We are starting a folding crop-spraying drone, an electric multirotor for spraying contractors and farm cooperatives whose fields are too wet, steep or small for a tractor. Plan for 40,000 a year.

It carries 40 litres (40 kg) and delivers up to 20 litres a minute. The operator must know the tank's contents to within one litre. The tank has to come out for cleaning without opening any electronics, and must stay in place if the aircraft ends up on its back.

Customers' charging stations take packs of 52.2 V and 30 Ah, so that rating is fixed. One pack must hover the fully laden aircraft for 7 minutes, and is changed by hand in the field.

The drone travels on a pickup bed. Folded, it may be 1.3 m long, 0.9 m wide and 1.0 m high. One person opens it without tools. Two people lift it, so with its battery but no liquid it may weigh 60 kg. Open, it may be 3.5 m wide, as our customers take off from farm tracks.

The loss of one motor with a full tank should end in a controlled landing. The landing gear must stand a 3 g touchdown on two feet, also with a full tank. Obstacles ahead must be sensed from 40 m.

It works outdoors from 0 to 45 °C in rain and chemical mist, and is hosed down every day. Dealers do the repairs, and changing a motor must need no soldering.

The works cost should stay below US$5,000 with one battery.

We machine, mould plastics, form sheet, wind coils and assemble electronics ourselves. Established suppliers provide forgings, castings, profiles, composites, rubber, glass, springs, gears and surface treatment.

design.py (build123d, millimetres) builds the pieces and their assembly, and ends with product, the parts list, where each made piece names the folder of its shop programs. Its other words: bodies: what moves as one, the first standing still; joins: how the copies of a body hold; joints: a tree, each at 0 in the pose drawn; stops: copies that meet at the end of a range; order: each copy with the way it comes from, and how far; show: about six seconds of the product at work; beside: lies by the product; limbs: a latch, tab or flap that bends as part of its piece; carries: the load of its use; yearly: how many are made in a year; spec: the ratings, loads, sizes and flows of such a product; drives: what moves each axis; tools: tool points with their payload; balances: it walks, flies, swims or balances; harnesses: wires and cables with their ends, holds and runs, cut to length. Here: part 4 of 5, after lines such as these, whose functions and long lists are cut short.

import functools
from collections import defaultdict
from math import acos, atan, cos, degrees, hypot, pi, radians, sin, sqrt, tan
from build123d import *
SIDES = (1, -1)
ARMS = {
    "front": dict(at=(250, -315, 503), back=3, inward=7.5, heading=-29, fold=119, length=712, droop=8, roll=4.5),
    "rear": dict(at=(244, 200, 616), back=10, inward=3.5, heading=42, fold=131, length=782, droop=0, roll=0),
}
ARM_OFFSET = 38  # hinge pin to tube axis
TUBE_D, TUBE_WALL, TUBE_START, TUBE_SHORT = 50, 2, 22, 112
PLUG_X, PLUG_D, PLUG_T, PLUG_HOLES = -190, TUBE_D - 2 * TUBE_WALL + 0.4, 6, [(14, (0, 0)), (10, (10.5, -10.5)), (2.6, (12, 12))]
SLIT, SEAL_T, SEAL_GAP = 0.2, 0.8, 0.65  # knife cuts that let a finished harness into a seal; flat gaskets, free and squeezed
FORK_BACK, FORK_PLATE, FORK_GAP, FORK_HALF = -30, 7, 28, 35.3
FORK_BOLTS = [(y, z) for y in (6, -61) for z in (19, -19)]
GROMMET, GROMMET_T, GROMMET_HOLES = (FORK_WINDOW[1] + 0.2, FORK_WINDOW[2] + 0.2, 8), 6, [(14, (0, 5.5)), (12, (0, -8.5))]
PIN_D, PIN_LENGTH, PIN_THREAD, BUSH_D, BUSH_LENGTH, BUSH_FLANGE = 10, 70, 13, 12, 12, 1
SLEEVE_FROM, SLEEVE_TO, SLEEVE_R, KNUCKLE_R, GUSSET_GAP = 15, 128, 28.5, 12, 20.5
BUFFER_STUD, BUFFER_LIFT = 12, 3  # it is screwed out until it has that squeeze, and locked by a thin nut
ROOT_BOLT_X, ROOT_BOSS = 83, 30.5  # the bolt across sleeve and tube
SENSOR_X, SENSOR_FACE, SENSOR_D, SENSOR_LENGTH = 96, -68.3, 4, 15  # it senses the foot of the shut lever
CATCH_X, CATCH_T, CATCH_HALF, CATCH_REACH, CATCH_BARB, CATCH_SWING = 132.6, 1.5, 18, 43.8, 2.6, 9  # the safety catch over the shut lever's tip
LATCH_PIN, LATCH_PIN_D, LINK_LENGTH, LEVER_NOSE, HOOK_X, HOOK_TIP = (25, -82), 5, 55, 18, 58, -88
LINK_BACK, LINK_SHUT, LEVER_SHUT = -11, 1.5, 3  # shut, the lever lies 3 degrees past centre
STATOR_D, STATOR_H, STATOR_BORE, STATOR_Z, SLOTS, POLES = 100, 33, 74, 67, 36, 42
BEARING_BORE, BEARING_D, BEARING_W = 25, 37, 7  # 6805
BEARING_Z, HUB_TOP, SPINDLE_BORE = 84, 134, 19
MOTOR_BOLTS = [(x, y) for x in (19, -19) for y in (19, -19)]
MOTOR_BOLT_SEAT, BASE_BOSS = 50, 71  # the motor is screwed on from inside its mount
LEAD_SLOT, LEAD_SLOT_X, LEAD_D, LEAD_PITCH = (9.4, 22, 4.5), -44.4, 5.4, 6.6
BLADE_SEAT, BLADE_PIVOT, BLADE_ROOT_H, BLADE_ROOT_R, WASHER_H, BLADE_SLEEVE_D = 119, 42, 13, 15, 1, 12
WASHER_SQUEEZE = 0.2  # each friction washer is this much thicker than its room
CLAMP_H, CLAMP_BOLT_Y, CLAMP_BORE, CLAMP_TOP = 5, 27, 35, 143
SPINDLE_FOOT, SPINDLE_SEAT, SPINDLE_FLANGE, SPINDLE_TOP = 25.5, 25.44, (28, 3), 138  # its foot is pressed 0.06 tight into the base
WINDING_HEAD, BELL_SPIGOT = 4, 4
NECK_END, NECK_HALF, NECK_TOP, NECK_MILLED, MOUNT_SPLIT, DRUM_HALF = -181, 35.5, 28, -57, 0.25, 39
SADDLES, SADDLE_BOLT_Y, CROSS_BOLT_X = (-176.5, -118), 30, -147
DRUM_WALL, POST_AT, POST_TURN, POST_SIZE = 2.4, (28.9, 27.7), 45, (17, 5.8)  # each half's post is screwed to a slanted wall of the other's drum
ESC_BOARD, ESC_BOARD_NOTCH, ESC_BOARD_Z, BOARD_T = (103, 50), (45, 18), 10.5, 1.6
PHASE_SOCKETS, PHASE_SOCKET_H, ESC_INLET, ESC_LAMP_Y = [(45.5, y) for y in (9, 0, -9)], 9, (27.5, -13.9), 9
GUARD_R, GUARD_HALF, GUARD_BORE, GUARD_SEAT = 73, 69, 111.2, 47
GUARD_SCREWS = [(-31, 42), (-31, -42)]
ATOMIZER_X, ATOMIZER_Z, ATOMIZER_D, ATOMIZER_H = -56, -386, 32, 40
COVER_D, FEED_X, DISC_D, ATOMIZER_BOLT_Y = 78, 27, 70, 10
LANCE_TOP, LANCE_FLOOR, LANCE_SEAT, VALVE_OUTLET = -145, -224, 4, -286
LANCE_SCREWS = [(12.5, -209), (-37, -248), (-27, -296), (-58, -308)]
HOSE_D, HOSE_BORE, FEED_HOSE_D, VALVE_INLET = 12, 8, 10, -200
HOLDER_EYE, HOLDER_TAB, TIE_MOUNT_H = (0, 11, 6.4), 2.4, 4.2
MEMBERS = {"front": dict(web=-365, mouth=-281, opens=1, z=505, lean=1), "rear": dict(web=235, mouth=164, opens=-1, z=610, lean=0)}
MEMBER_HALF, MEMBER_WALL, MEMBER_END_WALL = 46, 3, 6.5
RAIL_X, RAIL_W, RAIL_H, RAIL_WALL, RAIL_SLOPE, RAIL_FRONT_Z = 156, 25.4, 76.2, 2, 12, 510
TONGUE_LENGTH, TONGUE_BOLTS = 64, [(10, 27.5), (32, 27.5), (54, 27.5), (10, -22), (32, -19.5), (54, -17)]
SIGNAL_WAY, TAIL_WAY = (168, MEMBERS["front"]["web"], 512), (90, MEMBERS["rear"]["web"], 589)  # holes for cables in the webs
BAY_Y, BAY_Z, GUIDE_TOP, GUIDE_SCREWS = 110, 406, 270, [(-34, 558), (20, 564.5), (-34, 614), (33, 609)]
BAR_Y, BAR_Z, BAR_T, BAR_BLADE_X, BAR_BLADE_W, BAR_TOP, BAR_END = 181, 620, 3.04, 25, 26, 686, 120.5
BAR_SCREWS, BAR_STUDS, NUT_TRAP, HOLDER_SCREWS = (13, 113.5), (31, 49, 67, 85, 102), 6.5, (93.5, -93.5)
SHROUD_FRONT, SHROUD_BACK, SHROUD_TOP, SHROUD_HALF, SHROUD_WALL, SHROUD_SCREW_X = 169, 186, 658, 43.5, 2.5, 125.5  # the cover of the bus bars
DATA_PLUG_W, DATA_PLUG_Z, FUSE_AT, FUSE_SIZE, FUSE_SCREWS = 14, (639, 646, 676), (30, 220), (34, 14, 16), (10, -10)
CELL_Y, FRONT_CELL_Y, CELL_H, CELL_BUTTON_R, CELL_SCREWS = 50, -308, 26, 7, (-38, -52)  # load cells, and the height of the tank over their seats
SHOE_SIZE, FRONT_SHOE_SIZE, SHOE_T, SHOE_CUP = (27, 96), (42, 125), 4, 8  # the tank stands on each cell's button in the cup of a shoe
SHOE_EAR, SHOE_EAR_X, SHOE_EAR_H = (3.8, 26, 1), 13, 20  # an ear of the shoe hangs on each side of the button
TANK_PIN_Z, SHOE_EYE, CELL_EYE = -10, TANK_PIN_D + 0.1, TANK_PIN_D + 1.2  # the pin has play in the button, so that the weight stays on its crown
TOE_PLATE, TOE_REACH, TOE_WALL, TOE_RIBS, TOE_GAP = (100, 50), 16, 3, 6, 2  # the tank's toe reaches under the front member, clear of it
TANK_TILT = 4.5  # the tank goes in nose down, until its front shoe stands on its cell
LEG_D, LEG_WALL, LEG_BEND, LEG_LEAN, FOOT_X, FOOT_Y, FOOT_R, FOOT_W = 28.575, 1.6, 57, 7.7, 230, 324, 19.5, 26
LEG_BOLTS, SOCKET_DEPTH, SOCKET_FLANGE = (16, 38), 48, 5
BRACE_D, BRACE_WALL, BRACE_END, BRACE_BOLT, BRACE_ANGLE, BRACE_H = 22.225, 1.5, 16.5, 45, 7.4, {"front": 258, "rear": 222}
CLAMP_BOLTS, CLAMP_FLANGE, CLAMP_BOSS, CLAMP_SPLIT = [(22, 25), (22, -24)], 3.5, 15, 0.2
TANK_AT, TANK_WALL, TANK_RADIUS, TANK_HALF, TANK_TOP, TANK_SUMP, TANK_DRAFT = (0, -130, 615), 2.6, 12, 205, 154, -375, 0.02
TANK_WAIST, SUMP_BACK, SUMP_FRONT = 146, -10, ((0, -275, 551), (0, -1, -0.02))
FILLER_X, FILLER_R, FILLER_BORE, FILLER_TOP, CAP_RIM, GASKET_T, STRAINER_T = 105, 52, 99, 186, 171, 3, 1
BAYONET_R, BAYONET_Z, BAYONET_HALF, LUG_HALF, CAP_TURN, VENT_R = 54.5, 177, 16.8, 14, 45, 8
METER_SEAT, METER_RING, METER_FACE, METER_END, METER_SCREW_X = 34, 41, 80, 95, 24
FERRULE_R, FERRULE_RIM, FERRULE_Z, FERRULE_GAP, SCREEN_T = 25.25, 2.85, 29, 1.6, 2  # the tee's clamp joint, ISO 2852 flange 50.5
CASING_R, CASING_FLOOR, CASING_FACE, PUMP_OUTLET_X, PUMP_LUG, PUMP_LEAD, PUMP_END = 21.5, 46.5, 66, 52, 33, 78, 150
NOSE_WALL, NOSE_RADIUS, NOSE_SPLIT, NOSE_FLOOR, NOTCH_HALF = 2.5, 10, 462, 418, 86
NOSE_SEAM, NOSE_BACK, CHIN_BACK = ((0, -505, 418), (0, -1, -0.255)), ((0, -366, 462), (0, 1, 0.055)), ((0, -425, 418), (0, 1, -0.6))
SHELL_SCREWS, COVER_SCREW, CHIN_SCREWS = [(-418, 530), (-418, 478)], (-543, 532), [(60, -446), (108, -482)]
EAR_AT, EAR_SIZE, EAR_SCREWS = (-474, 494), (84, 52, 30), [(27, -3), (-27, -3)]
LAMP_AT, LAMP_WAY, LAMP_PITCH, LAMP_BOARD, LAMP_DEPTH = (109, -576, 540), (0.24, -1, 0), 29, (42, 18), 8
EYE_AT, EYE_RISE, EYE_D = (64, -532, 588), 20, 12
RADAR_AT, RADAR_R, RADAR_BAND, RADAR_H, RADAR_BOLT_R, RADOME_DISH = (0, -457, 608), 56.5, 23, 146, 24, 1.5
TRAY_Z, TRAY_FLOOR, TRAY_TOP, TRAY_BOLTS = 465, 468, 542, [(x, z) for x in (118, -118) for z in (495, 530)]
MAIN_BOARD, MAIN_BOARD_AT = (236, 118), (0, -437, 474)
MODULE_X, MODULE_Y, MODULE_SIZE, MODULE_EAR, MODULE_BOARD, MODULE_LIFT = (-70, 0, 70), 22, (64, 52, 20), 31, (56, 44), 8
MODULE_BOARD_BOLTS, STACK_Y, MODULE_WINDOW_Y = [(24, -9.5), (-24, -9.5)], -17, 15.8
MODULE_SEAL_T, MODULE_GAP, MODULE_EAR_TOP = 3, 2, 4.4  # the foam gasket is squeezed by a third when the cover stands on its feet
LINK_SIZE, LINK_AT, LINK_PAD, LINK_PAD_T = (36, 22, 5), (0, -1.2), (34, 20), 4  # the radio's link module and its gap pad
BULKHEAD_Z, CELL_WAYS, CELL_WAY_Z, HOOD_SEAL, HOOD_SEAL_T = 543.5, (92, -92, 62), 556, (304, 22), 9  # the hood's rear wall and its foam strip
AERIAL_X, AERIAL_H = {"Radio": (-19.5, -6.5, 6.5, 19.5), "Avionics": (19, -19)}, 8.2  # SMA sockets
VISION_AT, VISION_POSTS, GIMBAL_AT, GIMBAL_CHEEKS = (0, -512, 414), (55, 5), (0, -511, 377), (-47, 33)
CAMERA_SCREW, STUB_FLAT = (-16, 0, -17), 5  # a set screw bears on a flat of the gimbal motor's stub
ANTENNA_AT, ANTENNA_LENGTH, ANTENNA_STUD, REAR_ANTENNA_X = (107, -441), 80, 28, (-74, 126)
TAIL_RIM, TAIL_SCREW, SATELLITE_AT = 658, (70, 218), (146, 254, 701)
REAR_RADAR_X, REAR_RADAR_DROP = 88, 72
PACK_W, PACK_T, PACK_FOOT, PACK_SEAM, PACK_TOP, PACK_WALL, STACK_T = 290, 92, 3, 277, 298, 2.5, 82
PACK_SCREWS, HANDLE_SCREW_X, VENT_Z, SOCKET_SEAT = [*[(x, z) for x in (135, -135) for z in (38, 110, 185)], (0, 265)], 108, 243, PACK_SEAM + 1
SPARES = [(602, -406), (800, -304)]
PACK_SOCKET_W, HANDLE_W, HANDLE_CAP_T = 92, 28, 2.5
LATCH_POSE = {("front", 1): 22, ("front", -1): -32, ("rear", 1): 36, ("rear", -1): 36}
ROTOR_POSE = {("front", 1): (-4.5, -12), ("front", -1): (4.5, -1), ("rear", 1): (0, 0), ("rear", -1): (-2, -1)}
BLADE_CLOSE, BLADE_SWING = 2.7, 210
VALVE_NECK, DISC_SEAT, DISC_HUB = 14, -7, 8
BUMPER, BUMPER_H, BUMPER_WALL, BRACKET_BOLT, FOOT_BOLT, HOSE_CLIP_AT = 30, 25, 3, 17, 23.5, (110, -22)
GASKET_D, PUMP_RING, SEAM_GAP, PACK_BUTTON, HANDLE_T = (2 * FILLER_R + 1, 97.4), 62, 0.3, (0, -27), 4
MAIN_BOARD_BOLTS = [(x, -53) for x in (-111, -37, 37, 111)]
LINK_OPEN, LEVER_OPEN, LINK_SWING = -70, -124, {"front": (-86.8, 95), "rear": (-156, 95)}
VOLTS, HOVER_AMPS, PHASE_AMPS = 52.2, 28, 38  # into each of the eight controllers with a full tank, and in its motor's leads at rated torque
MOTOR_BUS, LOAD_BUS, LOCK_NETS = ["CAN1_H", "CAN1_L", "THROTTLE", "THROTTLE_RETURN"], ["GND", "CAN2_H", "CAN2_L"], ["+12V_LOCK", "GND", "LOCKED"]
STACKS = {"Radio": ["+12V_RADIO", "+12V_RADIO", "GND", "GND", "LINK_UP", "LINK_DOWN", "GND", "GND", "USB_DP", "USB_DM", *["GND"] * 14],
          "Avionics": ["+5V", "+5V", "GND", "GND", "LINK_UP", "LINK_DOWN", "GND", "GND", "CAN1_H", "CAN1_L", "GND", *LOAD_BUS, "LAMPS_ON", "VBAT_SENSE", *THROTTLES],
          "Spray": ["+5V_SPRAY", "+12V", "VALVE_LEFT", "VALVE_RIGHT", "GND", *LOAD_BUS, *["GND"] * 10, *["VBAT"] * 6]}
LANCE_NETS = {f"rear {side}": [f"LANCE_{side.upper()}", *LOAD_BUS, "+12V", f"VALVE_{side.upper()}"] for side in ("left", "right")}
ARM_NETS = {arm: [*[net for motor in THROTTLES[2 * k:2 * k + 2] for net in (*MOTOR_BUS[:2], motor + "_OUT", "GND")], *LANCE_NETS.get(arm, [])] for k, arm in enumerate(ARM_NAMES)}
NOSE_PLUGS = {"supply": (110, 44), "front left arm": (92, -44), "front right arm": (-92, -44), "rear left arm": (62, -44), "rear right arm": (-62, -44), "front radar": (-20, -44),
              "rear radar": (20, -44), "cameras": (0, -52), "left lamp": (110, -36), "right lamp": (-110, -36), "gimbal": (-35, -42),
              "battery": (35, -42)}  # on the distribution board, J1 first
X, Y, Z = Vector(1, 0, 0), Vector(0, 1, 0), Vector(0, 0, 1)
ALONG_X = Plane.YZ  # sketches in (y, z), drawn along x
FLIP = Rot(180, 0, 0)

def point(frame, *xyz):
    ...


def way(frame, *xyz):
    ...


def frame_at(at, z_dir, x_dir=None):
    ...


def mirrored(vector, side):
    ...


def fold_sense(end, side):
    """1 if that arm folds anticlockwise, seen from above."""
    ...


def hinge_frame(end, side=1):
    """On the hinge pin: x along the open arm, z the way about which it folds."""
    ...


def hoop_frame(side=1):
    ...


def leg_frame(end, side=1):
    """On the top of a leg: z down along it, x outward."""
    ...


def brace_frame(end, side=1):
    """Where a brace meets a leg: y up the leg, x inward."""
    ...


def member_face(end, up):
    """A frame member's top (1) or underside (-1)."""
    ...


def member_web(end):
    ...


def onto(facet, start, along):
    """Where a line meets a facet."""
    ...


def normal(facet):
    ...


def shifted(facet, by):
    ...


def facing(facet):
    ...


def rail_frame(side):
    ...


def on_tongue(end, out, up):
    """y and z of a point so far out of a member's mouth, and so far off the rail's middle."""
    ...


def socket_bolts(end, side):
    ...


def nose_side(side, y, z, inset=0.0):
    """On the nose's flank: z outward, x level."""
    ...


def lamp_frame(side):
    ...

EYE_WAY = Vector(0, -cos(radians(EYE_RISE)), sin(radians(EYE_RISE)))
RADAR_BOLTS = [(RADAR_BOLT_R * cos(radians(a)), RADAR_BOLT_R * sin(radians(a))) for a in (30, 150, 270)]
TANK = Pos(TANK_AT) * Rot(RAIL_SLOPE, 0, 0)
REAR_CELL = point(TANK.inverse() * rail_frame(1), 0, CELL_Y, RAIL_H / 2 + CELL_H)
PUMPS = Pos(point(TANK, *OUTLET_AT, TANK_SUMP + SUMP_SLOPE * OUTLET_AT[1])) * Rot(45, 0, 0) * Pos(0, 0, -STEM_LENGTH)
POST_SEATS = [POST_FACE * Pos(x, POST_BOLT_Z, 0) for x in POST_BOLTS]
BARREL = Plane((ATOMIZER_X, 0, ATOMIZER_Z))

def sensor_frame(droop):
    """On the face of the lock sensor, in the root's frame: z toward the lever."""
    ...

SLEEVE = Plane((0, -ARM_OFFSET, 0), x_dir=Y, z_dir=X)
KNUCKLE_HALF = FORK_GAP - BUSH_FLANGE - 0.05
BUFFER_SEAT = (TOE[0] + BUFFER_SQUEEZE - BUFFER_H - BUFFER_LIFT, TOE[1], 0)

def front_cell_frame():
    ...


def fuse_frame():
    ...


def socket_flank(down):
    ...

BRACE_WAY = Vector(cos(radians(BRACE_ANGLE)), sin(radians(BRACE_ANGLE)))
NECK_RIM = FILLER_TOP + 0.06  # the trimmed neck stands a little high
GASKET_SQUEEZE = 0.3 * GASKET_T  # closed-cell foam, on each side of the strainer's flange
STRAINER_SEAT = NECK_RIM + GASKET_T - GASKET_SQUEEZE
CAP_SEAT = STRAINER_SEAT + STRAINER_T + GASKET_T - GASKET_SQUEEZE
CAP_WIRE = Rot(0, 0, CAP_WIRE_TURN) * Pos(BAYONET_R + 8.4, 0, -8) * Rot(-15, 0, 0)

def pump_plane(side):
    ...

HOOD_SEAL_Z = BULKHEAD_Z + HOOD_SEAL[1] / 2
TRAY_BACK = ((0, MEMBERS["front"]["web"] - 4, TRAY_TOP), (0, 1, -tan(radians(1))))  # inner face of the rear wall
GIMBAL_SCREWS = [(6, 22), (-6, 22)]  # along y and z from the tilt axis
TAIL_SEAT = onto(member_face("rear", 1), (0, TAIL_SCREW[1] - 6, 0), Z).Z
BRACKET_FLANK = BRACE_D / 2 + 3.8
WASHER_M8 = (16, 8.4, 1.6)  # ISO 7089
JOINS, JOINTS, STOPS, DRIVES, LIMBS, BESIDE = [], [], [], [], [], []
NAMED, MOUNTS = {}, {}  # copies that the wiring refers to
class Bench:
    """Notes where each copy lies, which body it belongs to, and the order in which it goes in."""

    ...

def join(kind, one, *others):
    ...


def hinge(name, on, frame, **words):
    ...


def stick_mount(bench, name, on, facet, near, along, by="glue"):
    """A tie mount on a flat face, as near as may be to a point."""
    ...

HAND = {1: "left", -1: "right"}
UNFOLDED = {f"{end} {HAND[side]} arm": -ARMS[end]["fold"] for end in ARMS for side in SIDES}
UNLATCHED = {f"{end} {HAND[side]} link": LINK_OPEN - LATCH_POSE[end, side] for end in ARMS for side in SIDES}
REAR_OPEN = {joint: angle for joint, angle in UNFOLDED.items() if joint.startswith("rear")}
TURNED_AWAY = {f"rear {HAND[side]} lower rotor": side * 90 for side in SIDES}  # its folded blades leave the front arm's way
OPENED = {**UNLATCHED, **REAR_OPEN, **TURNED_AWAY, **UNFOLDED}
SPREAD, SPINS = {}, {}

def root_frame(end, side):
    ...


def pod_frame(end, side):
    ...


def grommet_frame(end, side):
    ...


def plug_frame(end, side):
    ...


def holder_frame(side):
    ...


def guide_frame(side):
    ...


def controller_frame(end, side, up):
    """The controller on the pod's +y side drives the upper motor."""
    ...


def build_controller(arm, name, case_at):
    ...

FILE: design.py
def build_motor(arm, name, pod, up, turn, carries_lance):
    """The motor is built and tested by itself, then screwed to its half of the mount, with which it goes onto the tube."""
    at, rotor = pod * Rot(90 - 90 * up, 0, 0), name + " rotor"
    bell_at, out = pod * Rot(0, 0, 90 + turn) * Rot(90 - 90 * up, 0, 0), way(at, Z)
    half, motor, turning = Bench(arm.body), Bench(arm.body), Bench(rotor)
    base = motor.put("Motor base", at)
    axle = NAMED[name + " spindle"] = motor.put("Lance spindle" if carries_lance else "Motor spindle", at, -out, 130)
    NAMED[name + " stator"] = motor.put("Motor stator", at, out, 120)
    join("press", base, axle, motor.put("Lead grommet", at * Pos(LEAD_SLOT_X, 0, 0), -out))
    join("glue", base, NAMED[name + " stator"])
    bell = turning.put("Rotor bell", bell_at)
    NAMED[name + " magnets"] = turning.put("Motor rotor", bell_at, -out)
    join("glue", bell, NAMED[name + " magnets"])
    for z in (BEARING_Z, HUB_TOP - BEARING_W):
        join("press", bell, turning.put("Bearing outer ring", bell_at * Pos(0, 0, z), out))
        # The inner rings slide on with retaining compound, which sets while a weight preloads the pair.
        join("glue", axle, turning.put("Bearing inner ring", bell_at * Pos(0, 0, z), body=arm.body, together=True))
        if z == BEARING_Z:
            turning.put("Bearing spacer", bell_at * Pos(0, 0, z + BEARING_W), out)
    motor.fit(name + " bell", turning, out, 120)
    motor.put("Circlip", bell_at * Pos(0, 0, HUB_TOP), out)
    if up > 0:  # the lower spindle stays open, so the pod drains and breathes
        join("press", axle, motor.put("Spindle plug", at * Pos(0, 0, SPINDLE_TOP), out))
    NAMED[name + " mount"] = half.put("Mount half", at)
    join("clamp", NAMED[name + " mount"], NAMED[arm.body + " tube"])
    half.fit(name + " motor", motor, out)
    half.screw("Screw M5x14, thread lock", [at * Pos(*bolt, MOTOR_BOLT_SEAT) * FLIP for bolt in MOTOR_BOLTS], 70)
    arm.fit(name + " mount", half, out)


def build_rotor(arm, name, pod, up, hand, turn):
    rotor, parked = name + " rotor", pod * Rot(0, 0, 90 + turn)
    motor = parked * Rot(90 - 90 * up, 0, 0)
    out, magnets = way(motor, Z), NAMED[name + " magnets"]
    for k, s in enumerate(SIDES[::-hand * up], 1):  # the second blade laps over the first
        seat, body = motor * Pos(s * BLADE_PIVOT, 0, BLADE_SEAT), f"{name} blade {k}"
        arm.put("Blade sleeve", seat, out, body=rotor)
        washer = arm.put("Blade washer", seat * Pos(0, 0, -WASHER_SQUEEZE / 2), out, body=rotor)
        root = parked * Pos(s * BLADE_PIVOT, 0, up * (BLADE_SEAT + HUB_TOP) / 2) * Rot(0, 0, 90 + s * BLADE_CLOSE)
        level, sense, shots = "Upper" if up > 0 else "Lower", "CCW" if hand > 0 else "CW", Bench(body)
        core = shots.put(f"{level} blade core {sense}", root)
        skin = shots.put(f"{level} blade {sense}", root, out, 20)
        join("overmould", skin, core)
        arm.fit(body, shots, out, 80)
        arm.put("Blade washer", seat * Pos(0, 0, WASHER_H + BLADE_ROOT_H - WASHER_SQUEEZE / 2), out, body=rotor)
        SPREAD[body] = -s * (90 + BLADE_CLOSE)
        hinge(body, rotor, root, range=sorted((0, -s * BLADE_SWING)), after=OPENED, holds_by=[washer, skin])
    clamp = arm.put("Blade clamp", motor, out, body=rotor)
    arm.screw("Blade bolt, thread lock", [motor * Pos(s * BLADE_PIVOT, 0, HUB_TOP + CLAMP_H) for s in SIDES], 70, rotor)
    arm.screw("Screw M5x14, thread lock", [motor * Pos(0, s * CLAMP_BOLT_Y, HUB_TOP + CLAMP_H) for s in SIDES], 60, rotor)
    if NAMED[name + " spindle"].startswith("Motor"):
        join("press", clamp, arm.put("Hub cap", motor * Pos(0, 0, CLAMP_TOP), out, body=rotor))
    hinge(rotor, arm.body, pod * Pos(0, 0, up * (BEARING_Z + HUB_TOP) / 2), after={joint: angle for joint, angle in OPENED.items() if joint != rotor})
    DRIVES.append({"joint": rotor, "by": [NAMED[name + " stator"], magnets], "rated": 7.5, "peak": 15, "speed": 2500 * 6, "brake": False})
    SPINS[rotor] = hand


def build_lance(arm, name, pod):
    at, down, across, spinner = pod * BARREL.location, -way(pod, Z), way(pod, Y), name + " atomizer"
    bench = Bench(arm.body)
    motor = NAMED[spinner] = bench.put("Atomizer motor", at)
    shaft = bench.put("Atomizer rotor", at, body=spinner, together=True)
    cover = bench.put("Atomizer cover", at, down)
    bench.screw("Screw M3x8, nylon patch", [at * Pos(0, s * ATOMIZER_BOLT_Y, -2.5) * FLIP for s in SIDES])
    bench.put("Atomizer disc", at, down, body=spinner)
    bench.screw("Lock nut M5", at * Pos(0, 0, DISC_SEAT - DISC_HUB) * FLIP, body=spinner)
    shell = NAMED[name + " lance"] = arm.put("Lance shell", pod, across)
    valve = NAMED[name + " valve"] = arm.put("Solenoid valve", pod, -across)
    arm.fit(spinner, bench, -across)
    lid = arm.put("Lance lid", pod, -across)
    arm.screw("Tapping screw 2.9x13", [pod * frame_at((x, -LANCE_SEAT, z), -Y) for x, z in LANCE_SCREWS])
    for half in (shell, lid):
        join("clamp", half, NAMED[name + " lower spindle"], valve, motor)
    hose = arm.put("Lance hose", pod, in_place="threaded")
    clips = arm.put("Hose clip", [pod * Pos(x, 0, z) * Rot(0, 0, -90) for x, z in ((0, VALVE_OUTLET - 6), (ATOMIZER_X + FEED_X, ATOMIZER_Z + 9))], in_place="opened")
    join("press", hose, valve, cover)
    join("crimp", hose, *clips)
    hinge(spinner, arm.body, at * Pos(0, 0, ATOMIZER_H / 2))
    DRIVES.append({"joint": spinner, "by": [motor, shaft], "rated": 0.08, "peak": 0.16, "speed": 12000 * 6, "brake": False})


def build_arm(aircraft, end, side):
    name, pivot, root_at, pod = f"{end} {HAND[side]}", hinge_frame(end, side), root_frame(end, side), pod_frame(end, side)
    arm, up = Bench(name + " arm"), way(pod, Z)
    root = NAMED[name + " root"] = arm.put(f"Front arm root {HAND[side]}" if end == "front" else "Rear arm root", root_at)
    for turn in (Rot(), FLIP):
        join("press", root, arm.screw("Hinge bush", pivot * turn * Pos(0, 0, KNUCKLE_HALF)))
    boom = NAMED[arm.body + " tube"] = arm.put(f"{end.title()} arm tube", pod * Pos(-ARMS[end]["length"], 0, 0), way(pod, X), 130)
    join("glue", root, boom)
    across = pod * Pos(ROOT_BOLT_X - ARMS[end]["length"], 0, 0)
    arm.screw("Screw M5x70", across * Pos(0, 0, ROOT_BOSS), 100)
    arm.screw("Lock nut M5", across * FLIP * Pos(0, 0, ROOT_BOSS))
    collar, tongue = root_at * SLEEVE.location, -TUBE_D / 2 - CATCH_T - 0.5
    catch = arm.screw("Lever catch", collar, 600)
    join("glue", boom, catch)
    LIMBS.append({"name": name + " catch", "of": catch, "box": [[-CATCH_REACH - 13, -CATCH_HALF - 1, SLEEVE_TO], [tongue, CATCH_HALF + 1, CATCH_X + 2 * CATCH_T]],
                  "at": list(point(collar, tongue, 0, CATCH_X + CATCH_T / 2)), "axis": list(way(collar, Y)), "range": [0, CATCH_SWING]})
    NAMED[name + " sensor"] = arm.screw("Lock sensor", root_at * sensor_frame(side * ARMS[end]["droop"]))
    join("glue", root, NAMED[name + " sensor"])
    NAMED[name + " plug"] = arm.screw("Tube plug", plug_frame(end, side), 100)
    join("press", boom, NAMED[name + " plug"])
    levels = list(zip(SIDES, (name + " upper", name + " lower"), ROTOR_POSE[end, side]))
    for level, title, turn in reversed(levels):
        build_motor(arm, title, pod, level, turn, end == "rear" and level < 0)
        if level < 0:
            seals = [arm.put("Drum seal", pod * Pos(0, 0, -SEAL_T / 2), up), *arm.put("Saddle seal", [pod * flip * Pos(0, 0, -SEAL_T / 2) for flip in (Rot(), FLIP)], up)]
            join("glue", NAMED[title + " mount"], *seals)  # self-adhesive
    for turn in (FLIP, Rot()):
        arm.screw("Screw M4x35, nylon patch", [pod * turn * Pos(x, SADDLE_BOLT_Y, NECK_TOP) for x in SADDLES], 70)
    arm.screw("Screw M5x65", pod * Pos(CROSS_BOLT_X, 0, NECK_TOP), 100)
    arm.screw("Lock nut M5", pod * FLIP * Pos(CROSS_BOLT_X, 0, NECK_TOP))
    for turn in (FLIP, Rot()):
        arm.screw("Screw M4x8, nylon patch", [pod * turn * seat * Pos(0, 0, DRUM_WALL) for seat in POST_SEATS])
    for level, title, _ in levels:
        build_controller(arm, title, controller_frame(end, side, level))
    for s in SIDES:
        arm.put(f"Pod guard {HAND[s]}", pod, way(pod, Y) * s, 90)
        arm.screw("Tapping screw 3.5x16", [pod * frame_at((x, s * GUARD_SEAT, z), Y * s) for x, z in GUARD_SCREWS], 60)
    for level, title, turn in levels:
        build_rotor(arm, title, pod, level, -level * fold_sense(end, side), turn)
    if end == "rear":
        build_lance(arm, name, pod)

    fork, top = NAMED[name + " fork"], pivot * Rot(90 - 90 * fold_sense(end, side), 0, 0)
    aircraft.fit(arm.body, arm, way(pivot * Rot(0, 0, abs(ARMS[end]["heading"])), X), 400)
    aircraft.screw("Hinge bolt", top * Pos(0, 0, FORK_HALF), 90)
    # The bolt's shoulder ends inside the lower ear, so the nut draws the ears onto the bushes, whose friction holds the folded arm.
    aircraft.screw("Washer M8", top * FLIP * Pos(0, 0, FORK_HALF), 20)
    aircraft.screw("Lock nut M8", top * FLIP * Pos(0, 0, FORK_HALF + WASHER_M8[2]), 20)
    hinge(arm.body, "frame", pivot, range=[UNFOLDED[arm.body], 0], after={**UNLATCHED, **({} if end == "rear" else {**REAR_OPEN, **TURNED_AWAY})},
          holds_by=[NAMED[name + " lever"], root])
    STOPS.extend({"joint": arm.body, "at": at, "between": [root, stop]} for at, stop in ((UNFOLDED[arm.body], NAMED[name + " buffer"]), (0, fork)))


def build_latch(aircraft, end, side):
    name, pose = f"{end} {HAND[side]}", LATCH_POSE[end, side]
    link_at = hinge_frame(end, side) * Pos(LATCH_PIN) * Rot(0, 0, pose)
    lever_at, up = link_at * Pos(LINK_LENGTH, 0, 0), way(link_at, Z) * fold_sense(end, side)
    bench = Bench(name + " link")
    link = bench.put("Latch link", link_at)
    NAMED[name + " lever"] = bench.put("Latch lever", lever_at, way(link_at, Y), 40, name + " lever")
    join("press", link, bench.put("Lever pin", lever_at * Pos(0, 0, -15), up))
    aircraft.fit(name + " latch", bench, way(hinge_frame(end, side), 1, -1, 0).normalized())
    join("press", NAMED[name + " fork"], aircraft.put("Link pin", link_at * Pos(0, 0, -PIN_LENGTH / 2), up, 80))
    hinge(name + " link", "frame", link_at, range=[limit - pose for limit in LINK_SWING[end]], holds_by="hand")
    hinge(name + " lever", name + " link", lever_at, range=[LEVER_OPEN, LEVER_SHUT], holds_by="hand")


def build_frame(aircraft):
    along = way(rail_frame(1), Y)
    NAMED["front member"] = aircraft.put("Front frame member", Pos())
    for side in SIDES:
        NAMED[HAND[side] + " rail"] = aircraft.put(f"Side rail {HAND[side]}", rail_frame(side), along)
    NAMED["rear member"] = aircraft.put("Rear frame member", Pos(), along)
    for side in SIDES:
        join("glue", NAMED[HAND[side] + " rail"], NAMED["front member"], NAMED["rear member"])  # epoxy on the tongues' milled faces, so that the screwed joints can't slip
        aircraft.screw("Screw M6x10, thread lock", [frame_at((side * RAIL_X, *on_tongue(end, *at)), -X * side) for end in MEMBERS for at in TONGUE_BOLTS], 80)
        for end in ARMS:
            pivot = hinge_frame(end, side)
            NAMED[f"{end} {HAND[side]} fork"] = aircraft.put(f"{end.title()} hinge fork", pivot, way(pivot, X))
            aircraft.screw("Screw M6x20, thread lock", [pivot * frame_at((FORK_BACK + FORK_PLATE, *at), X) for at in FORK_BOLTS], 90)
            NAMED[f"{end} {HAND[side]} grommet"] = aircraft.screw("Hinge grommet", grommet_frame(end, side), 70)
            join("press", NAMED[f"{end} {HAND[side]} fork"], NAMED[f"{end} {HAND[side]} grommet"])
            seat, stop = pivot * frame_at(BUFFER_SEAT, X), Bench("frame")
            NAMED[f"{end} {HAND[side]} buffer"] = stop.put("Arm buffer", seat * Pos(0, 0, BUFFER_LIFT))
            stop.put("Thin nut M4, thread lock", seat, -way(seat, Z), 20)
            aircraft.fit(f"{end} {HAND[side]} buffer", stop, way(seat, Z), 45)
        for end, at in (("front", SIGNAL_WAY), ("rear", TAIL_WAY)):
            hole = frame_at(onto(member_web(end), mirrored(at, side), Y), normal(member_web(end)))
            join("snap", aircraft.screw("Cable bushing", hole, 15), NAMED[end + " member"])
    web = MEMBERS["rear"]["web"]
    NAMED["fuse"] = aircraft.put("Supply fuse", fuse_frame(), -Y, 100)
    aircraft.screw("Tapping screw 3.5x9.5", [fuse_frame() * Pos(x, 0, -MEMBER_WALL) * FLIP for x in FUSE_SCREWS])
    NAMED["holder"] = aircraft.put("Bus bar holder", frame_at((0, web - MEMBER_WALL, BAR_Z), -Y, X), -Y, 100)
    aircraft.screw("Tapping screw 3.5x13", [frame_at((x, web, BAR_Z), Y) for x in HOLDER_SCREWS])
    for side in SIDES:
        aircraft.put("Lock nut M5", [frame_at((side * x, BAR_Y, BAR_Z), Y, X) for x in BAR_STUDS], -Y)
        NAMED["bar", side] = aircraft.put("Bus bar", frame_at((0, BAR_Y - BAR_T * (side < 0), BAR_Z), -Y * side, X * side), -Y)
        aircraft.screw("Tapping screw 3.5x13", [frame_at((side * x, BAR_Y - BAR_T, BAR_Z), -Y) for x in BAR_SCREWS])
    for k, cell_at in enumerate(CELLS):
        NAMED["cell", k] = aircraft.screw("Load cell", cell_at)
        aircraft.screw("Tapping screw 3.5x13", [cell_at * Pos(0, y, 6) for y in CELL_SCREWS])
    floors = {end: facing(shifted(member_face(end, -1), -MEMBER_WALL)) for end in MEMBERS}
    for side in SIDES:
        rail = rail_frame(side)
        for end, y in (("front", 182), ("rear", 202)):
            stick_mount(aircraft, f"{end} {HAND[side]}", NAMED["rear member"], floors["rear"], (side * 122, y, 570), X)
        stick_mount(aircraft, ("web", side), NAMED["rear member"], member_web("rear"), (side * 82, 0, 636), Z)
        stick_mount(aircraft, ("rail", side), NAMED[HAND[side] + " rail"], (point(rail, Z * RAIL_H / 2), way(rail, Z)), point(rail, 0, -170, 0), Y)
        NAMED["hose holder", side] = aircraft.screw("Hose holder", holder_frame(side))
        aircraft.screw("Tapping screw 3.5x9.5", holder_frame(side) * Pos(0, 0, HOLDER_TAB))
    stick_mount(aircraft, "supply", NAMED["rear member"], floors["rear"], (88, 220, 570), X)
    stick_mount(aircraft, "roof", NAMED["rear member"], facing(shifted(member_face("rear", 1), -MEMBER_WALL)), (-100, 175, 650), X)
    stick_mount(aircraft, "tank cable", NAMED["front member"], floors["front"], (118, -296, 460), (1, 2, 0))


def close_bus(aircraft):
    """Once the arms' wires are drawn in, their lugs are screwed to the bars and covered."""
    for side in SIDES:
        NAMED["studs", side] = aircraft.screw("Terminal screw", [frame_at((side * x, BAR_Y - BAR_T, BAR_Z), -Y) for x in BAR_STUDS])
    bench = Bench("frame")
    bench.put("Bus bar cover", Pos())
    NAMED["data plug"] = bench.put("Battery data plug", Pos(), Y)
    bench.screw("Tapping screw 3.5x9.5", frame_at((0, SHROUD_FRONT, DATA_PLUG_Z[1]), -Y))
    aircraft.fit("bus bar cover", bench, -Y)
    aircraft.screw("Tapping screw 3.5x19", [frame_at((s * SHROUD_SCREW_X, SHROUD_FRONT, BAR_Z), -Y) for s in SIDES])


def build_bay(aircraft):
    for side in SIDES:
        NAMED["guide", side] = aircraft.put(f"Battery guide {HAND[side]}", guide_frame(side), -X * side)
        aircraft.screw("Tapping screw 3.5x9.5", [guide_frame(side) * Pos(-side * y, z - BAY_Z, 3) for y, z in GUIDE_SCREWS])


def build_radar(bench, name, at):
    radar, up = Bench("frame"), way(at, Z)
    base = radar.put("Radar base", at)
    NAMED[name] = radar.put("Radar unit", at, up)
    join("weld", base, radar.put("Radome", at, up, 140))  # ultrasonic
    bench.fit(name, radar, up, 30)
    bench.screw("Screw M3x12, nylon patch", [at * Pos(*bolt, -NOSE_WALL) * FLIP for bolt in RADAR_BOLTS])


def build_landing_gear(aircraft):
    for side in SIDES:
        gear = Bench("frame")
        hoop = NAMED[HAND[side] + " hoop"] = gear.put("Landing hoop", hoop_frame(side))
        for y in (-FOOT_Y, FOOT_Y):
            pad_at = frame_at((side * FOOT_X, y, FOOT_R), -Y, X)
            join("clamp", gear.put("Foot pad", pad_at, along=hoop), hoop)
            gear.screw("Screw M4x18", pad_at * frame_at((-5.5, FOOT_BOLT, 0), -X))
            gear.screw("Lock nut M4", pad_at * frame_at((5.5, FOOT_BOLT, 0), X))
        for end in ARMS:
            leg = leg_frame(end, side)
            gear.put(f"{end.title()} leg socket {HAND[side]}", leg, -way(leg, Z))
            gear.screw("Screw M5x45", [leg * frame_at((socket_flank(down - 4.5), 0, down), X) for down in LEG_BOLTS], 60)
            gear.screw("Lock nut M5", [leg * frame_at((-socket_flank(down - 4.5), 0, down), -X) for down in LEG_BOLTS], 20)
        aircraft.fit(HAND[side] + " landing gear", gear, -Z, 60)
        for end in ARMS:
            under = normal(member_face(end, -1))
            aircraft.screw("Screw M5x12, thread lock", [frame_at(at + under * SOCKET_FLANGE, under) for at in socket_bolts(end, side)], 70)
    for end in ARMS:
        crossing = brace_frame(end).position
        at, bench, outward = Pos(0, crossing.Y, crossing.Z), Bench("frame"), -Y * MEMBERS[end]["opens"]
        NAMED[end + " brace"] = bench.put(f"{end.title()} brace", at)
        if end == "rear":
            NAMED["radar bracket"] = bench.put("Radar bracket", REAR_RADAR, X, 120)
            bench.screw("Screw M4x40", at * frame_at((REAR_RADAR_X + BRACKET_BOLT, BRACKET_FLANK + 0.05, 0), Y))
            bench.screw("Lock nut M4", at * frame_at((REAR_RADAR_X + BRACKET_BOLT, -BRACKET_FLANK - 0.05, 0), -Y))
            build_radar(bench, "rear radar", REAR_RADAR)
            NAMED["rear antennas"] = bench.put("Radio antenna", [at * Pos(x, 0, -BRACE_D / 2) for x in REAR_ANTENNA_X], -Z, 40)
            bench.screw("Thin nut M6, thread lock", [at * Pos(x, 0, BRACE_D / 2) for x in REAR_ANTENNA_X])
        aircraft.fit(end + " brace", bench, outward, 150)
        for side in SIDES:
            clamp_at = brace_frame(end, side)
            for s in SIDES:
                join("clamp", aircraft.put(f"Brace clamp {HAND[s]}", clamp_at, way(clamp_at, Z) * s), NAMED[HAND[side] + " hoop"])
            ahead = 1 if way(clamp_at, Z).Y < 0 else -1
            for screw, seat, bolts in (("Screw M4x14", CLAMP_FLANGE, CLAMP_BOLTS), ("Screw M4x40", CLAMP_BOSS, [tuple(BRACE_WAY * BRACE_BOLT)[:2]])):
                aircraft.screw(screw, [clamp_at * frame_at((*bolt, ahead * seat), Z * ahead) for bolt in bolts])
                aircraft.screw("Lock nut M4", [clamp_at * frame_at((*bolt, -ahead * seat), -Z * ahead, Y) for bolt in bolts])

def build_tank(aircraft):
    bench, up = Bench("frame"), way(TANK, Z)
    tank = bench.put("Tank", TANK)
    shoes = [bench.put(piece, at, -way(at, Z), 15) for piece, at in zip(("Tank shoe", "Tank shoe", "Front tank shoe"), SHOES)]
    wall = normal(SUMP_FRONT)
    toe = bench.put("Tank toe", frame_at(onto(SUMP_FRONT, (0, 0, MEMBERS["front"]["z"] - MEMBER_HALF - TOE_GAP), Y), wall, X), wall, 15)
    spout, between = bench.put("Tank outlet", PUMPS, -way(PUMPS, Z)), PUMPS * Pos(0, 0, FERRULE_Z + FERRULE_GAP / 2)
    join("weld", tank, spout, toe, *shoes)  # by hot plate, in a jig
    screen = bench.put("Outlet screen", between, -way(PUMPS, Z))
    manifold = bench.put("Pump manifold", PUMPS, -way(PUMPS, Z))
    join("clamp", bench.put("Outlet clamp", between, in_place="opened"), spout, manifold)
    join("press", screen, spout)
    for side in SIDES:
        name, at = HAND[side] + " pump", PUMPS * pump_plane(side).location
        pump, out = Bench("frame"), way(at, Z)
        drive = NAMED[name] = pump.put("Pump drive", at)
        rotor = pump.put("Pump rotor", at, body=name, together=True)
        pump.put("Pump seal", at * Pos(0, 0, PUMP_RING), -out)
        join("weld", rotor, pump.put("Pump impeller", at, -out, body=name))  # ultrasonic, onto the magnet's jacket
        bench.fit(name, pump, out)
        bench.put("Pump cover", at * Rot(0, 0, 90 - 90 * side), out, 90)
        bench.screw("Tapping screw 3.5x19", [at * Pos(s * PUMP_LUG, 0, CASING_FACE + 7) for s in SIDES], 100)
        hinge(name, "frame", at * Pos(0, 0, 70))
        DRIVES.append({"joint": name, "by": [drive, rotor], "rated": 0.15, "peak": 0.3, "speed": 9000 * 6, "brake": False})
    meter = Bench("frame")
    NAMED["flow meter"] = meter.put("Flow meter", PUMPS)
    meter.screw("Outlet seal", [PUMPS * frame_at((s * PUMP_OUTLET_X, METER_RING, 0), -Y) for s in SIDES], 20)
    bench.fit("flow meter", meter, way(PUMPS, Y), 60)
    bench.screw("Tapping screw 3.5x16", [PUMPS * frame_at((s * METER_SCREW_X, METER_SEAT + 4, 0), Y) for s in SIDES], 70)
    bench.screw("Hose nut", [PUMPS * frame_at((s * PUMP_OUTLET_X, 0, 0), Y) for s in SIDES])
    stick_mount(bench, "tank side", tank, (point(TANK, TANK_WAIST, 0, 0), way(TANK, 1, -0.03, -0.05)), point(TANK, 135, -50, -205), (0, 2, -1), "weld")
    stick_mount(bench, "tank back", tank, ((0, SUMP_BACK, 0), Y), (60, 0, 350), X, "weld")
    filler = TANK * Pos(FILLER_X, 0, 0)
    basket, lid, cap_at = Bench("frame"), Bench("frame"), filler * Pos(0, 0, CAP_SEAT)
    join("press", basket.put("Filler strainer", filler * Pos(0, 0, STRAINER_SEAT)), basket.put("Cap gasket", filler * Pos(0, 0, NECK_RIM - GASKET_SQUEEZE / 2), -up, 90))
    bench.fit("strainer", basket, up, 90)
    cap = lid.put("Filler cap", cap_at)
    join("press", cap, lid.put("Cap wire", cap_at * CAP_WIRE, way(cap_at * CAP_WIRE, X)))
    knob = lid.put("Vent knob", cap_at, up)
    join("snap", knob, cap)
    join("press", knob, lid.put("Vent valve", cap_at, -up))
    join("press", cap, lid.put("Cap gasket", filler * Pos(0, 0, STRAINER_SEAT + STRAINER_T - GASKET_SQUEEZE / 2), -up))
    bench.fit("filler cap", lid, up, 40, turn={"at": list(cap_at.position), "axis": list(up), "angle": CAP_TURN})
    join("snap", cap, tank)
    aircraft.fit("tank", bench, Z, 520, turn={"at": list(point(SHOES[2], -CELL_BUTTON_R, 0, -SHOE_T)), "axis": list(X), "angle": TANK_TILT})
    # Its whole weight stands on the three cells; the toe holds its front down, and the two pins its rear.
    for k, shoe in enumerate(shoes):
        join("rests", shoe, NAMED["cell", k])
    for side, shoe, at in zip(SIDES, shoes, SHOES):
        outer_ear = at * frame_at((side * (SHOE_EAR_X + SHOE_EAR[0] / 2), 0, TANK_PIN_Z), X * side, Y)
        join("snap", aircraft.screw("Tank lock pin", outer_ear, 40), shoe)  # its balls spring out behind the inner ear


def build_nose(aircraft):
    tray, web = Bench("frame"), member_web("front")
    tray.put("Nose tray", Pos())
    board = tray.put("Distribution board", Pos(MAIN_BOARD_AT), Z, 90)
    deck = Pos(MAIN_BOARD_AT) * Pos(0, 0, BOARD_T)
    tray.screw("Screw M3x8, nylon patch", [deck * Pos(at) for at in MAIN_BOARD_BOLTS])
    for name, x in zip(STACKS, MODULE_X):
        at, module = deck * Pos(x, MODULE_Y, 0), Bench("frame")
        lid = module.put("Module cover", at)
        join("glue", lid, module.put(name + " window seal", at * Pos(0, MODULE_WINDOW_Y, MODULE_SIZE[2]), Z))
        if name == "Radio":
            link_at, placed = at * Pos(*LINK_AT, MODULE_LIFT + BOARD_T), Bench("frame")
            card = placed.put("Radio board", at * Pos(0, 0, MODULE_LIFT))
            link = placed.put("Link module", link_at, Z)
            join("solder", link, card)
            join("glue", link, placed.put("Radio pad", link_at * Pos(0, 0, LINK_SIZE[2]), Z))
            module.fit("radio board", placed, -Z)
        else:
            card = module.put(name + " board", at * Pos(0, 0, MODULE_LIFT), -Z)
        plug = module.put("Stacking connector", at * Pos(0, STACK_Y, 0), -Z)
        module.screw("Screw M2.5x6, nylon patch", [at * Pos(*bolt, MODULE_LIFT) * FLIP for bolt in MODULE_BOARD_BOLTS])
        join("solder", plug, card)
        join("glue", board, tray.put("Module gasket", at, Z))  # self-adhesive
        tray.fit(name.lower() + " module", module, Z)
        tray.screw("Screw M3x12, nylon patch", [at * Pos(0, s * MODULE_EAR, MODULE_EAR_TOP) for s in SIDES], 80)
    eyes, gimbal = Bench("frame"), Pos(GIMBAL_AT)
    cheeks = [gimbal * frame_at((x, 0, 0), X * s, Y * s) for x, s in zip(GIMBAL_CHEEKS, SIDES)]
    eyes.put("Vision unit", Pos(VISION_AT))
    eyes.put("Gimbal cheek", cheeks[0], -X)
    motor = eyes.put("Gimbal motor", cheeks[0], X)
    rotor = eyes.put("Gimbal rotor", cheeks[0], body="camera tilt", together=True)
    eyes.screw("Screw M2.5x6, nylon patch", [cheeks[0] * Pos(at) * FLIP for at in (*GIMBAL_SCREWS, (9, 0), (-9, 0))])
    eyes.put("Gimbal camera", gimbal, body="camera tilt", path=[[7, 0, 0], [0, 0, -60]])
    eyes.screw("Set screw M3x12, thread lock", gimbal * Pos(CAMERA_SCREW) * FLIP, body="camera tilt")
    eyes.put("Gimbal cheek", cheeks[1], X)
    eyes.screw("Screw M2.5x6, nylon patch", [cheeks[1] * Pos(at) * FLIP for at in GIMBAL_SCREWS])
    hinge("camera tilt", "frame", gimbal * ALONG_X.location, range=[-20, 90])
    DRIVES.append({"joint": "camera tilt", "by": [motor, rotor], "rated": 0.03, "peak": 0.06, "speed": 120, "brake": False})
    tray.fit("cameras", eyes, -Z)
    tray.screw("Screw M3x8, nylon patch", [Pos(s * VISION_POSTS[0], VISION_AT[1] + VISION_POSTS[1], TRAY_FLOOR) for s in SIDES])
    aircraft.fit("tray", tray, -Y)
    aircraft.screw("Screw M5x14, thread lock", [frame_at(onto(shifted(TRAY_BACK, -0.15), onto(web, (x, 0, z), Y), normal(web)), normal(web)) for x, z in TRAY_BOLTS], 170)
    strip = frame_at(onto(shifted(NOSE_BACK, HOOD_SEAL_T - 1.3), (0, 0, HOOD_SEAL_Z), Y), -normal(NOSE_BACK), X)
    NAMED["hood seal"] = aircraft.put("Hood seal", strip, -Y, 20)
    join("glue", NAMED["front member"], NAMED["hood seal"])

    chin = Bench("frame")
    chin.put("Nose chin", Pos())
    NAMED["front antennas"] = chin.put("Radio antenna", [Pos(s * ANTENNA_AT[0], ANTENNA_AT[1], NOSE_FLOOR) for s in SIDES], -Z)
    chin.screw("Thin nut M6, thread lock", [Pos(s * ANTENNA_AT[0], ANTENNA_AT[1], NOSE_FLOOR + NOSE_WALL) for s in SIDES])
    aircraft.fit("chin", chin, -Z, 70)
    aircraft.screw("Screw M3x8, nylon patch", [Pos(s * x, y, TRAY_Z - NOSE_WALL) * FLIP for x, y in CHIN_SCREWS for s in SIDES], 70)


def build_hood(aircraft):
    hood = Bench("frame")
    shell = hood.put("Nose hood", Pos())
    build_radar(hood, "front radar", Pos(RADAR_AT))
    for s in SIDES:
        NAMED["eye", s] = hood.screw("Upper camera", frame_at(mirrored(EYE_AT, s), EYE_WAY, X))
        join("glue", shell, NAMED["eye", s])
        hood.screw(f"Cable cover {HAND[s]}", nose_side(s, *EAR_AT))
        hood.screw("Tapping screw 2.9x13", [nose_side(s, *EAR_AT, NOSE_WALL) * Pos(at) * FLIP for at in EAR_SCREWS])
    aircraft.fit("hood", hood, path=[[0, -12, 0], [0, -110, 110]])
    for s in SIDES:
        aircraft.screw("Screw M4x8, nylon patch", [nose_side(s, *at) for at in SHELL_SCREWS])


def build_front_cover(aircraft):
    cover = Bench("frame")
    lid = cover.put("Front cover", Pos())
    for s in SIDES:
        at, lamp = lamp_frame(s), Bench("frame")
        bezel = lamp.put("Lamp bezel", at)
        join("glue", bezel, *lamp.screw("Lamp lens", [at * Pos(k * LAMP_PITCH / 2, 0, 0) for k in SIDES]))
        NAMED["lamp", s] = lamp.put("Lamp board", at * Pos(0, 0, -LAMP_DEPTH - BOARD_T), -way(at, Z))
        lamp.screw("Screw M2.5x6, nylon patch", at * Pos(0, 0, -LAMP_DEPTH - BOARD_T) * FLIP)
        cover.fit(HAND[s] + " lamp", lamp, -Y)
        join("glue", lid, bezel)  # neutral-cure silicone, which also seals the window
    aircraft.fit("front cover", cover, -Y)
    for s in SIDES:
        aircraft.screw("Tapping screw 2.9x13", nose_side(s, *COVER_SCREW))


def build_tail(aircraft):
    bench = Bench("frame")
    bench.put("Tail cover", Pos())
    NAMED["satellite"] = bench.put("Satellite antenna", [Pos(mirrored(SATELLITE_AT, s)) for s in SIDES], Z)
    bench.screw("Thin nut M10, thread lock", [Pos(mirrored(SATELLITE_AT, s)) * Pos(0, 0, -NOSE_WALL) * FLIP for s in SIDES])
    aircraft.fit("tail cover", bench, Z)
    aircraft.screw("Tapping screw 3.5x9.5", [Pos(s * TAIL_SCREW[0], TAIL_SCREW[1], TAIL_SEAT + NOSE_WALL) for s in SIDES], 70)


def build_battery(aircraft, name, at):
    bench = Bench("frame")
    bench.put("Cell stack", at)
    shells = {}
    for s in SIDES:
        face = at * frame_at((0, 0, 0), Y * s, -X * s)
        shells[s] = bench.screw("Battery shell", face, 70)
        bench.screw("Battery screw, nylon patch", [face * Pos(*screw, PACK_T / 2 - 2) for screw in PACK_SCREWS])
    bench.put("Battery socket", at, Z)
    bench.screw("Screw M5x14, nylon patch", [at * Pos(s * BAR_BLADE_X, 10, SOCKET_SEAT + 6) for s in SIDES])
    lid = bench.put("Battery lid", at, Z)
    bench.put("Battery handle", at * Pos(0, 0, PACK_TOP), Z)
    bench.put("Handle cap", [at * Rot(0, 0, turn) * Pos(HANDLE_SCREW_X, 0, PACK_TOP) for turn in (0, 180)], Z)
    bench.screw("Handle screw, nylon patch", [at * Pos(s * HANDLE_SCREW_X, 0, PACK_TOP + HANDLE_T + HANDLE_CAP_T) for s in SIDES])
    for (i, j), turn in zip(((-1, -1), (1, -1), (1, 1), (-1, 1)), range(0, 360, 90)):
        corner = at * Pos(i * PACK_W / 2, j * PACK_T / 2, 0) * Rot(0, 0, turn)
        join("glue", bench.put("Battery corner", corner * Pos(0, 0, PACK_FOOT), -Z, 30), shells[j])
        join("glue", bench.put("Battery corner", corner * Pos(0, 0, PACK_TOP) * Rot(0, 0, 90) * FLIP, Z, 30), lid)
    aircraft.fit(name, bench, Z, 420)
    return bench.copies


CELLS = [*[rail_frame(side) * Pos(0, CELL_Y, RAIL_H / 2) for side in SIDES], front_cell_frame()]
SHOES = [*[TANK * Pos(mirrored(REAR_CELL, side)) * Rot(degrees(atan(TANK_DRAFT)), 0, 0) for side in SIDES], Pos(point(CELLS[2], 0, 0, CELL_H)) * Rot(0, 0, 90)]
REAR_RADAR = frame_at((REAR_RADAR_X, brace_frame("rear").position.Y, brace_frame("rear").position.Z - REAR_RADAR_DROP), -X, -Y)
AIRCRAFT = Bench("frame")
build_frame(AIRCRAFT)
build_landing_gear(AIRCRAFT)
build_nose(AIRCRAFT)
build_tail(AIRCRAFT)
for arm_end in ARMS:
    for arm_side in SIDES:
        build_latch(AIRCRAFT, arm_end, arm_side)
        build_arm(AIRCRAFT, arm_end, arm_side)
close_bus(AIRCRAFT)
build_bay(AIRCRAFT)
build_tank(AIRCRAFT)
build_hood(AIRCRAFT)
build_front_cover(AIRCRAFT)
for pack_part in build_battery(AIRCRAFT, "battery", Pos(0, BAY_Y, BAY_Z)):
    if pack_part.startswith("Battery shell"):
        join("snap", pack_part, NAMED["guide", 1])
for number, spot in enumerate(SPARES, 1):
    BESIDE += [name for name in build_battery(AIRCRAFT, f"spare battery {number}", Pos(spot)) if name.startswith("Battery corner")][::2]


# ---------------------------------------------------------------- wiring and hoses
# Rails: 52.2 V from the battery's switch and fuse to the two bus bars, 225 A in hover and 616 A for seconds. From the bars, two AWG10 wires and
#   an XT90 to each of the eight controllers (28 A, 77 A for seconds), and by a 25 A fuse two AWG14 to the distribution board (12 A).
#   Behind that every branch has its own fuse: 52 V to each pump (5 A) and atomizer (4 A); 12 V, 1 A to each radar (10 W), the vision unit
#   (8 W), the cameras with the gimbal (6 W), the radio (7 W), the lamps, and the valves with the flow meter; 5 V, 1 A to the avionics and to the spray module.
# Rotors: sensorless, each on its controller board, with a throttle line of its own from the avionics board. CAN1 (250 kbit/s, a star ended at
#   its hub) carries the stand-by throttle and the reports. Each arm's lock sensor is read by its upper controller; an open lever bars the start.
# Atomizers (arm harness), pumps and flow meter (tank harness), radars, cameras, gimbal and the battery's management board are on CAN2.
# The spray board reads the load cells and switches the valves. The battery's button cuts all.
# The load cells serve as the level gauge
HARNESSES = []
BUS_COLOURS = {"GND": "black", "CAN1_H": "yellow", "CAN1_L": "green", "CAN2_H": "white", "CAN2_L": "blue", "USB_DP": "grey", "USB_DM": "violet"}
POLES_OF = {1: ("VBAT", "red"), -1: ("GND", "black")}
MEMBER_WINDOW, HINGE_RUN = -366, {"front": 598, "rear": 670}


def lead_points(frame, *points):
    return [list(point(frame, p)) for p in points]


def sided(side, *points):
    return [list(mirrored(p, side)) for p in points]


def in_rail(side, across, up):
    """A lane inside a rail, from the rear forward."""
    return lead_points(rail_frame(side), *[(side * across, y, up) for y in (205, 70, -70, -205)])


def outlet(copy, by, frame, at, out, **words):
    return {"on": copy, "by": by, "at": list(point(frame, at)), "out": list(way(frame, out)), **words}


def socket(board, number, **words):
    return {"board": board, "ref": f"J{number}", **words}


def nose_plug(name, **words):
    return socket("Distribution board-1", list(NOSE_PLUGS).index(name) + 1, keyed="label and length", **words)


def aerial(module, number):
    at = Vector(MAIN_BOARD_AT) + Vector(MODULE_X[list(STACKS).index(module)] + AERIAL_X[module][number - 1], MODULE_Y + MODULE_WINDOW_Y, MODULE_LIFT + 2 * BOARD_T + AERIAL_H)
    return outlet(module + " board-1", "SMA", Pos(), at, Z, keyed="label", fitted_in_place=module == "Radio")


def lug(pole, stud, **words):
    """An arm's two feeds are crimped in one tubular lug of 16 mm2."""
    return outlet(NAMED["studs", pole][stud], "ring M5", Pos(), (pole * BAR_STUDS[stud], BAR_Y - BAR_T, BAR_Z), -Z, row=list(-Y), **words)


def hold(frame, at, along, **words):
    return {"at": list(point(frame, at)), "along": list(way(frame, along).normalized()), **words}


def tied(mount, d, **words):
    copy, frame = MOUNTS[mount]
    return hold(frame, (0, 0, TIE_MOUNT_H + d / 2), X, tie=copy, **words)


def signal(net, start, end, amps=0.05, size=26):
    return [net, start, end, f"AWG{size} PTFE {BUS_COLOURS.get(net, 'red' if net[0] in '+L' else 'orange')}", amps]


def cable(start, end, nets, amps, mm2=0.14, first=1, d=3.9, far_first=1):
    """Its first two cores are the supply."""
    cores = [[net, str(first + k), str(far_first + k), colour, amps if k < 2 else 0.05] for k, (net, colour) in enumerate(zip(nets, ("red", "black", "white", "blue", "grey", "violet")))]
    return {"kind": f"{len(nets)}x{mm2} twisted pair cable", "d": d, "from": start, "to": end, "cores": cores}


def coax(start, end):
    return {"kind": "coax 50 ohm", "d": 1.4, "from": start, "to": end}


def harness(name, after, ends, runs, holds=None, **contents):
    HARNESSES.append({"name": name.capitalize(), "after": after, "ends": ends, "holds": holds or {}, "runs": runs, **contents})


def plug_hold(end, side, hole):
    return hold(plug_frame(end, side), (*PLUG_HOLES[hole][1], PLUG_T / 2), Z, by=NAMED[f"{end} {HAND[side]} plug"])


def round_hinge(end, side, up):
    z = up * fold_sense(end, side)
    inside = (-20, -23, z), (SLEEVE_FROM, 6 - ARM_OFFSET, z), (ROOT_BOLT_X, 12 - ARM_OFFSET, z), (200, 6 - ARM_OFFSET, z)  # past the cross bolt, across from the lock sensor
    return [*lead_points(hinge_frame(end, side), (6, -27, z)), *lead_points(root_frame(end, side), *inside)]


def wire_motor(end, side, up):
    name, motor = f"{end} {HAND[side]} {'upper' if up > 0 else 'lower'}", pod_frame(end, side) * Rot(90 - 90 * up, 0, 0)
    board = controller_frame(end, side, up) * Pos(0, 0, ESC_BOARD_Z) * FLIP
    for k, (phase, colour, length) in enumerate(zip("UVW", ("yellow", "blue", "black"), (86, 97, 107))):
        across, (x, z) = (1 - k) * LEAD_PITCH, PHASE_SOCKETS[k]
        ends = {"winding": outlet(NAMED[name + " stator"], "lead", motor, (LEAD_SLOT_X, across, STATOR_Z - WINDING_HEAD), -Z),
                "socket": outlet(NAMED[name + " board"], "bullet", board, (x, z, BOARD_T + PHASE_SOCKET_H), Z, keyed="colour", amps=80, mm2=6)}  # 5.5 mm bullets
        harness(f"{name} motor {phase}", f"@{name} motor", ends, [["winding", length, *lead_points(motor, (LEAD_SLOT_X, across, 40)), "socket"]],
                wires=[[phase, "winding.1", "socket.1", f"AWG10 silicone {colour}", PHASE_AMPS]])


def wire_lock(end, side):
    name, pod = f"{end} {HAND[side]}", pod_frame(end, side)
    ends = {"sensor": outlet(NAMED[name + " sensor"], "lead", root_frame(end, side) * sensor_frame(side * ARMS[end]["droop"]), (0, 0, -SENSOR_LENGTH), -Z),
            "board": socket(NAMED[name + " upper board"], 4, fitted_in_place=True)}
    holds = {"plug": plug_hold(end, side, 2)}
    inside = lead_points(root_frame(end, side), (SENSOR_X + 12, -ARM_OFFSET - 2, 0), (SENSOR_X + 60, -ARM_OFFSET - 12, 0))
    harness(name + " lock sensor", NAMED[name + " plug"], ends, [["sensor", ARMS[end]["length"] - 252, *inside, "plug", 115, "board"]], holds, cables=[cable("board", "sensor", LOCK_NETS, 0.01, 0.09, d=2.6)])


def wire_arm(end, side):
    name, pod, fitted = f"{end} {HAND[side]}", pod_frame(end, side), f"@{end} {HAND[side]} arm"
    near, far, near_length, far_length = (4, 0, 45, 175) if end == "front" else (3, 1, 65, 195)
    ends = {"nose": nose_plug(name + " arm", after=fitted), POLES_OF[side][0]: lug(side, near, mm2=16), POLES_OF[-side][0]: lug(-side, far, mm2=16)}
    holds = {"floor": tied(name, 13, after=fitted), "grommet": hold(grommet_frame(end, side), (*GROMMET_HOLES[0][1], GROMMET_T / 2), Z, by=NAMED[name + " grommet"], after=fitted),
             "plug": plug_hold(end, side, 0)}
    lane = holds["floor"]["at"][1]
    runs = [[POLES_OF[side][0], near_length, "floor"], [POLES_OF[-side][0], far_length, *sided(side, (20, lane + 4 * side, 583 - 6 * side)), "floor"],
            {"via": ["grommet", HINGE_RUN[end], *round_hinge(end, side, 6), "plug"], "cover": "braid"}]
    if end == "front":
        runs += [{"via": ["floor", 577, *sided(side, (155, 182, 597)), *in_rail(side, 3, -6), *sided(side, (180, -300, 508)), "grommet"], "cover": "braid"},
                 {"via": ["nose", 290, *sided(side, (120, -482, 512), (160, -480, 502), (168, -440, 504), SIGNAL_WAY, (178, -322, 510)), "grommet"], "cover": "braid"}]
    else:
        runs += [["floor", 105, *sided(side, (160, 192, 602)), "grommet"],
                 {"via": ["nose", 805, *sided(side, (45, -455, 530), (42, MEMBER_WINDOW, 528), (120, -322, 520), (166, -296, 518)), *in_rail(side, 5, 7)[::-1],
                          *sided(side, (175, 171, 613)), "grommet"], "cover": "braid"}]
    wires, cables = [], []
    for k, (level, turn) in enumerate((("upper", Rot()), ("lower", FLIP))):
        board = NAMED[f"{name} {level} board"]
        ends.update({level: socket(board, 1, keyed="side"), level + " bus": socket(board, 3, keyed="side")})
        runs += [["plug", 120, *lead_points(pod * turn, (CROSS_BOLT_X, -9, -5), (-112, -7, -12)), level],
                 ["plug", 120, *lead_points(pod * turn, (CROSS_BOLT_X, 15, 2)), level + " bus"]]
        wires += [[net, net + ".1", f"{level}.{1 + (pole > 0)}", "AWG10 silicone " + colour, HOVER_AMPS] for pole, (net, colour) in POLES_OF.items()]
        cores = [[start if start == net else f"{start}>{net}", str(4 * k + pin), str(pin), colour, 0.05]
                 for pin, (start, net, colour) in enumerate(zip(ARM_NETS[name][4 * k:], MOTOR_BUS, ("yellow", "green", "white", "black")), 1)]
        cables.append({"kind": "4x0.09 screened twisted pair robot cable", "d": 3, "from": "nose", "to": level + " bus", "cores": cores})
    if end == "rear":
        ends.update(valve=outlet(NAMED[name + " valve"], "JST PA 2", pod, (-9, 0, LANCE_FLOOR + 6), Z, row=list(way(pod, Y)), after=NAMED[name + " valve"]),
                    atomizer=outlet(NAMED[name + " atomizer"], "JST PA 4", pod * BARREL.location, (0, 0, ATOMIZER_H), Z, row=list(way(pod, Y))))
        holds["lance"] = hold(pod, (-8.2, 8.2, -180), Z, by="glue", on=NAMED[name + " lance"])
        runs += [{"via": ["plug", 330, *lead_points(pod, (CROSS_BOLT_X, -6, -15), (-100, -4, -21), (-60, -8, -21), (-14, -3, -36), (-7.5, 0, -60)), "lance"], "cover": "twisted"},
                 ["lance", 40, "valve"], ["lance", 180, *lead_points(pod, (-23, 0, -212), (-27, 0, -250), (-43, 0, -298)), "atomizer"]]
        nets = LANCE_NETS[name]
        wires += [signal(net, f"nose.{8 + pin}", f"atomizer.{pin}", *((1.9, 22) if pin < 3 else ())) for pin, net in enumerate(nets[:4], 1)]
        wires += [signal(net, f"nose.{12 + pin}", f"valve.{pin}", 0.25) for pin, net in enumerate(nets[4:], 1)]
    harness(name + " arm", NAMED[name + " plug"], ends, runs, holds, wires=wires, cables=cables)


def lay_hose(side):
    name, pod, fitted = f"rear {HAND[side]}", pod_frame("rear", side), f"@rear {HAND[side]} arm"
    ends = {"meter": outlet(NAMED["flow meter"], "fitting", PUMPS, (side * PUMP_OUTLET_X, METER_END, 0), Y, after=fitted),
            "valve": outlet(NAMED[name + " valve"], "fitting", pod, (0, 0, VALVE_INLET), Z)}
    holds = {"clip": hold(holder_frame(side), HOLDER_EYE, X, by=NAMED["hose holder", side], after=fitted), "plug": plug_hold("rear", side, 1)}
    grommet = lead_points(grommet_frame("rear", side), *[(*GROMMET_HOLES[1][1], z) for z in (-4, GROMMET_T + 4)])
    run = ["meter", 400, *sided(side, (105, 85, 355), (168, 10, 440), (186, -8, 530)), "clip", 838, *sided(side, (189, 150, 602)), *grommet,
           *round_hinge("rear", side, -7), "plug", 362, *lead_points(pod, (CROSS_BOLT_X, 10, -8), (-100, 4, 0), (-45, 0, -4), (-10, 1, -24), (1, 0, -60)), "valve"]
    harness(HAND[side] + " hose", NAMED[name + " plug"], ends, [run], holds, cables=[{"kind": "white PU hose", "d": FEED_HOSE_D, "from": "meter", "to": "valve"}])
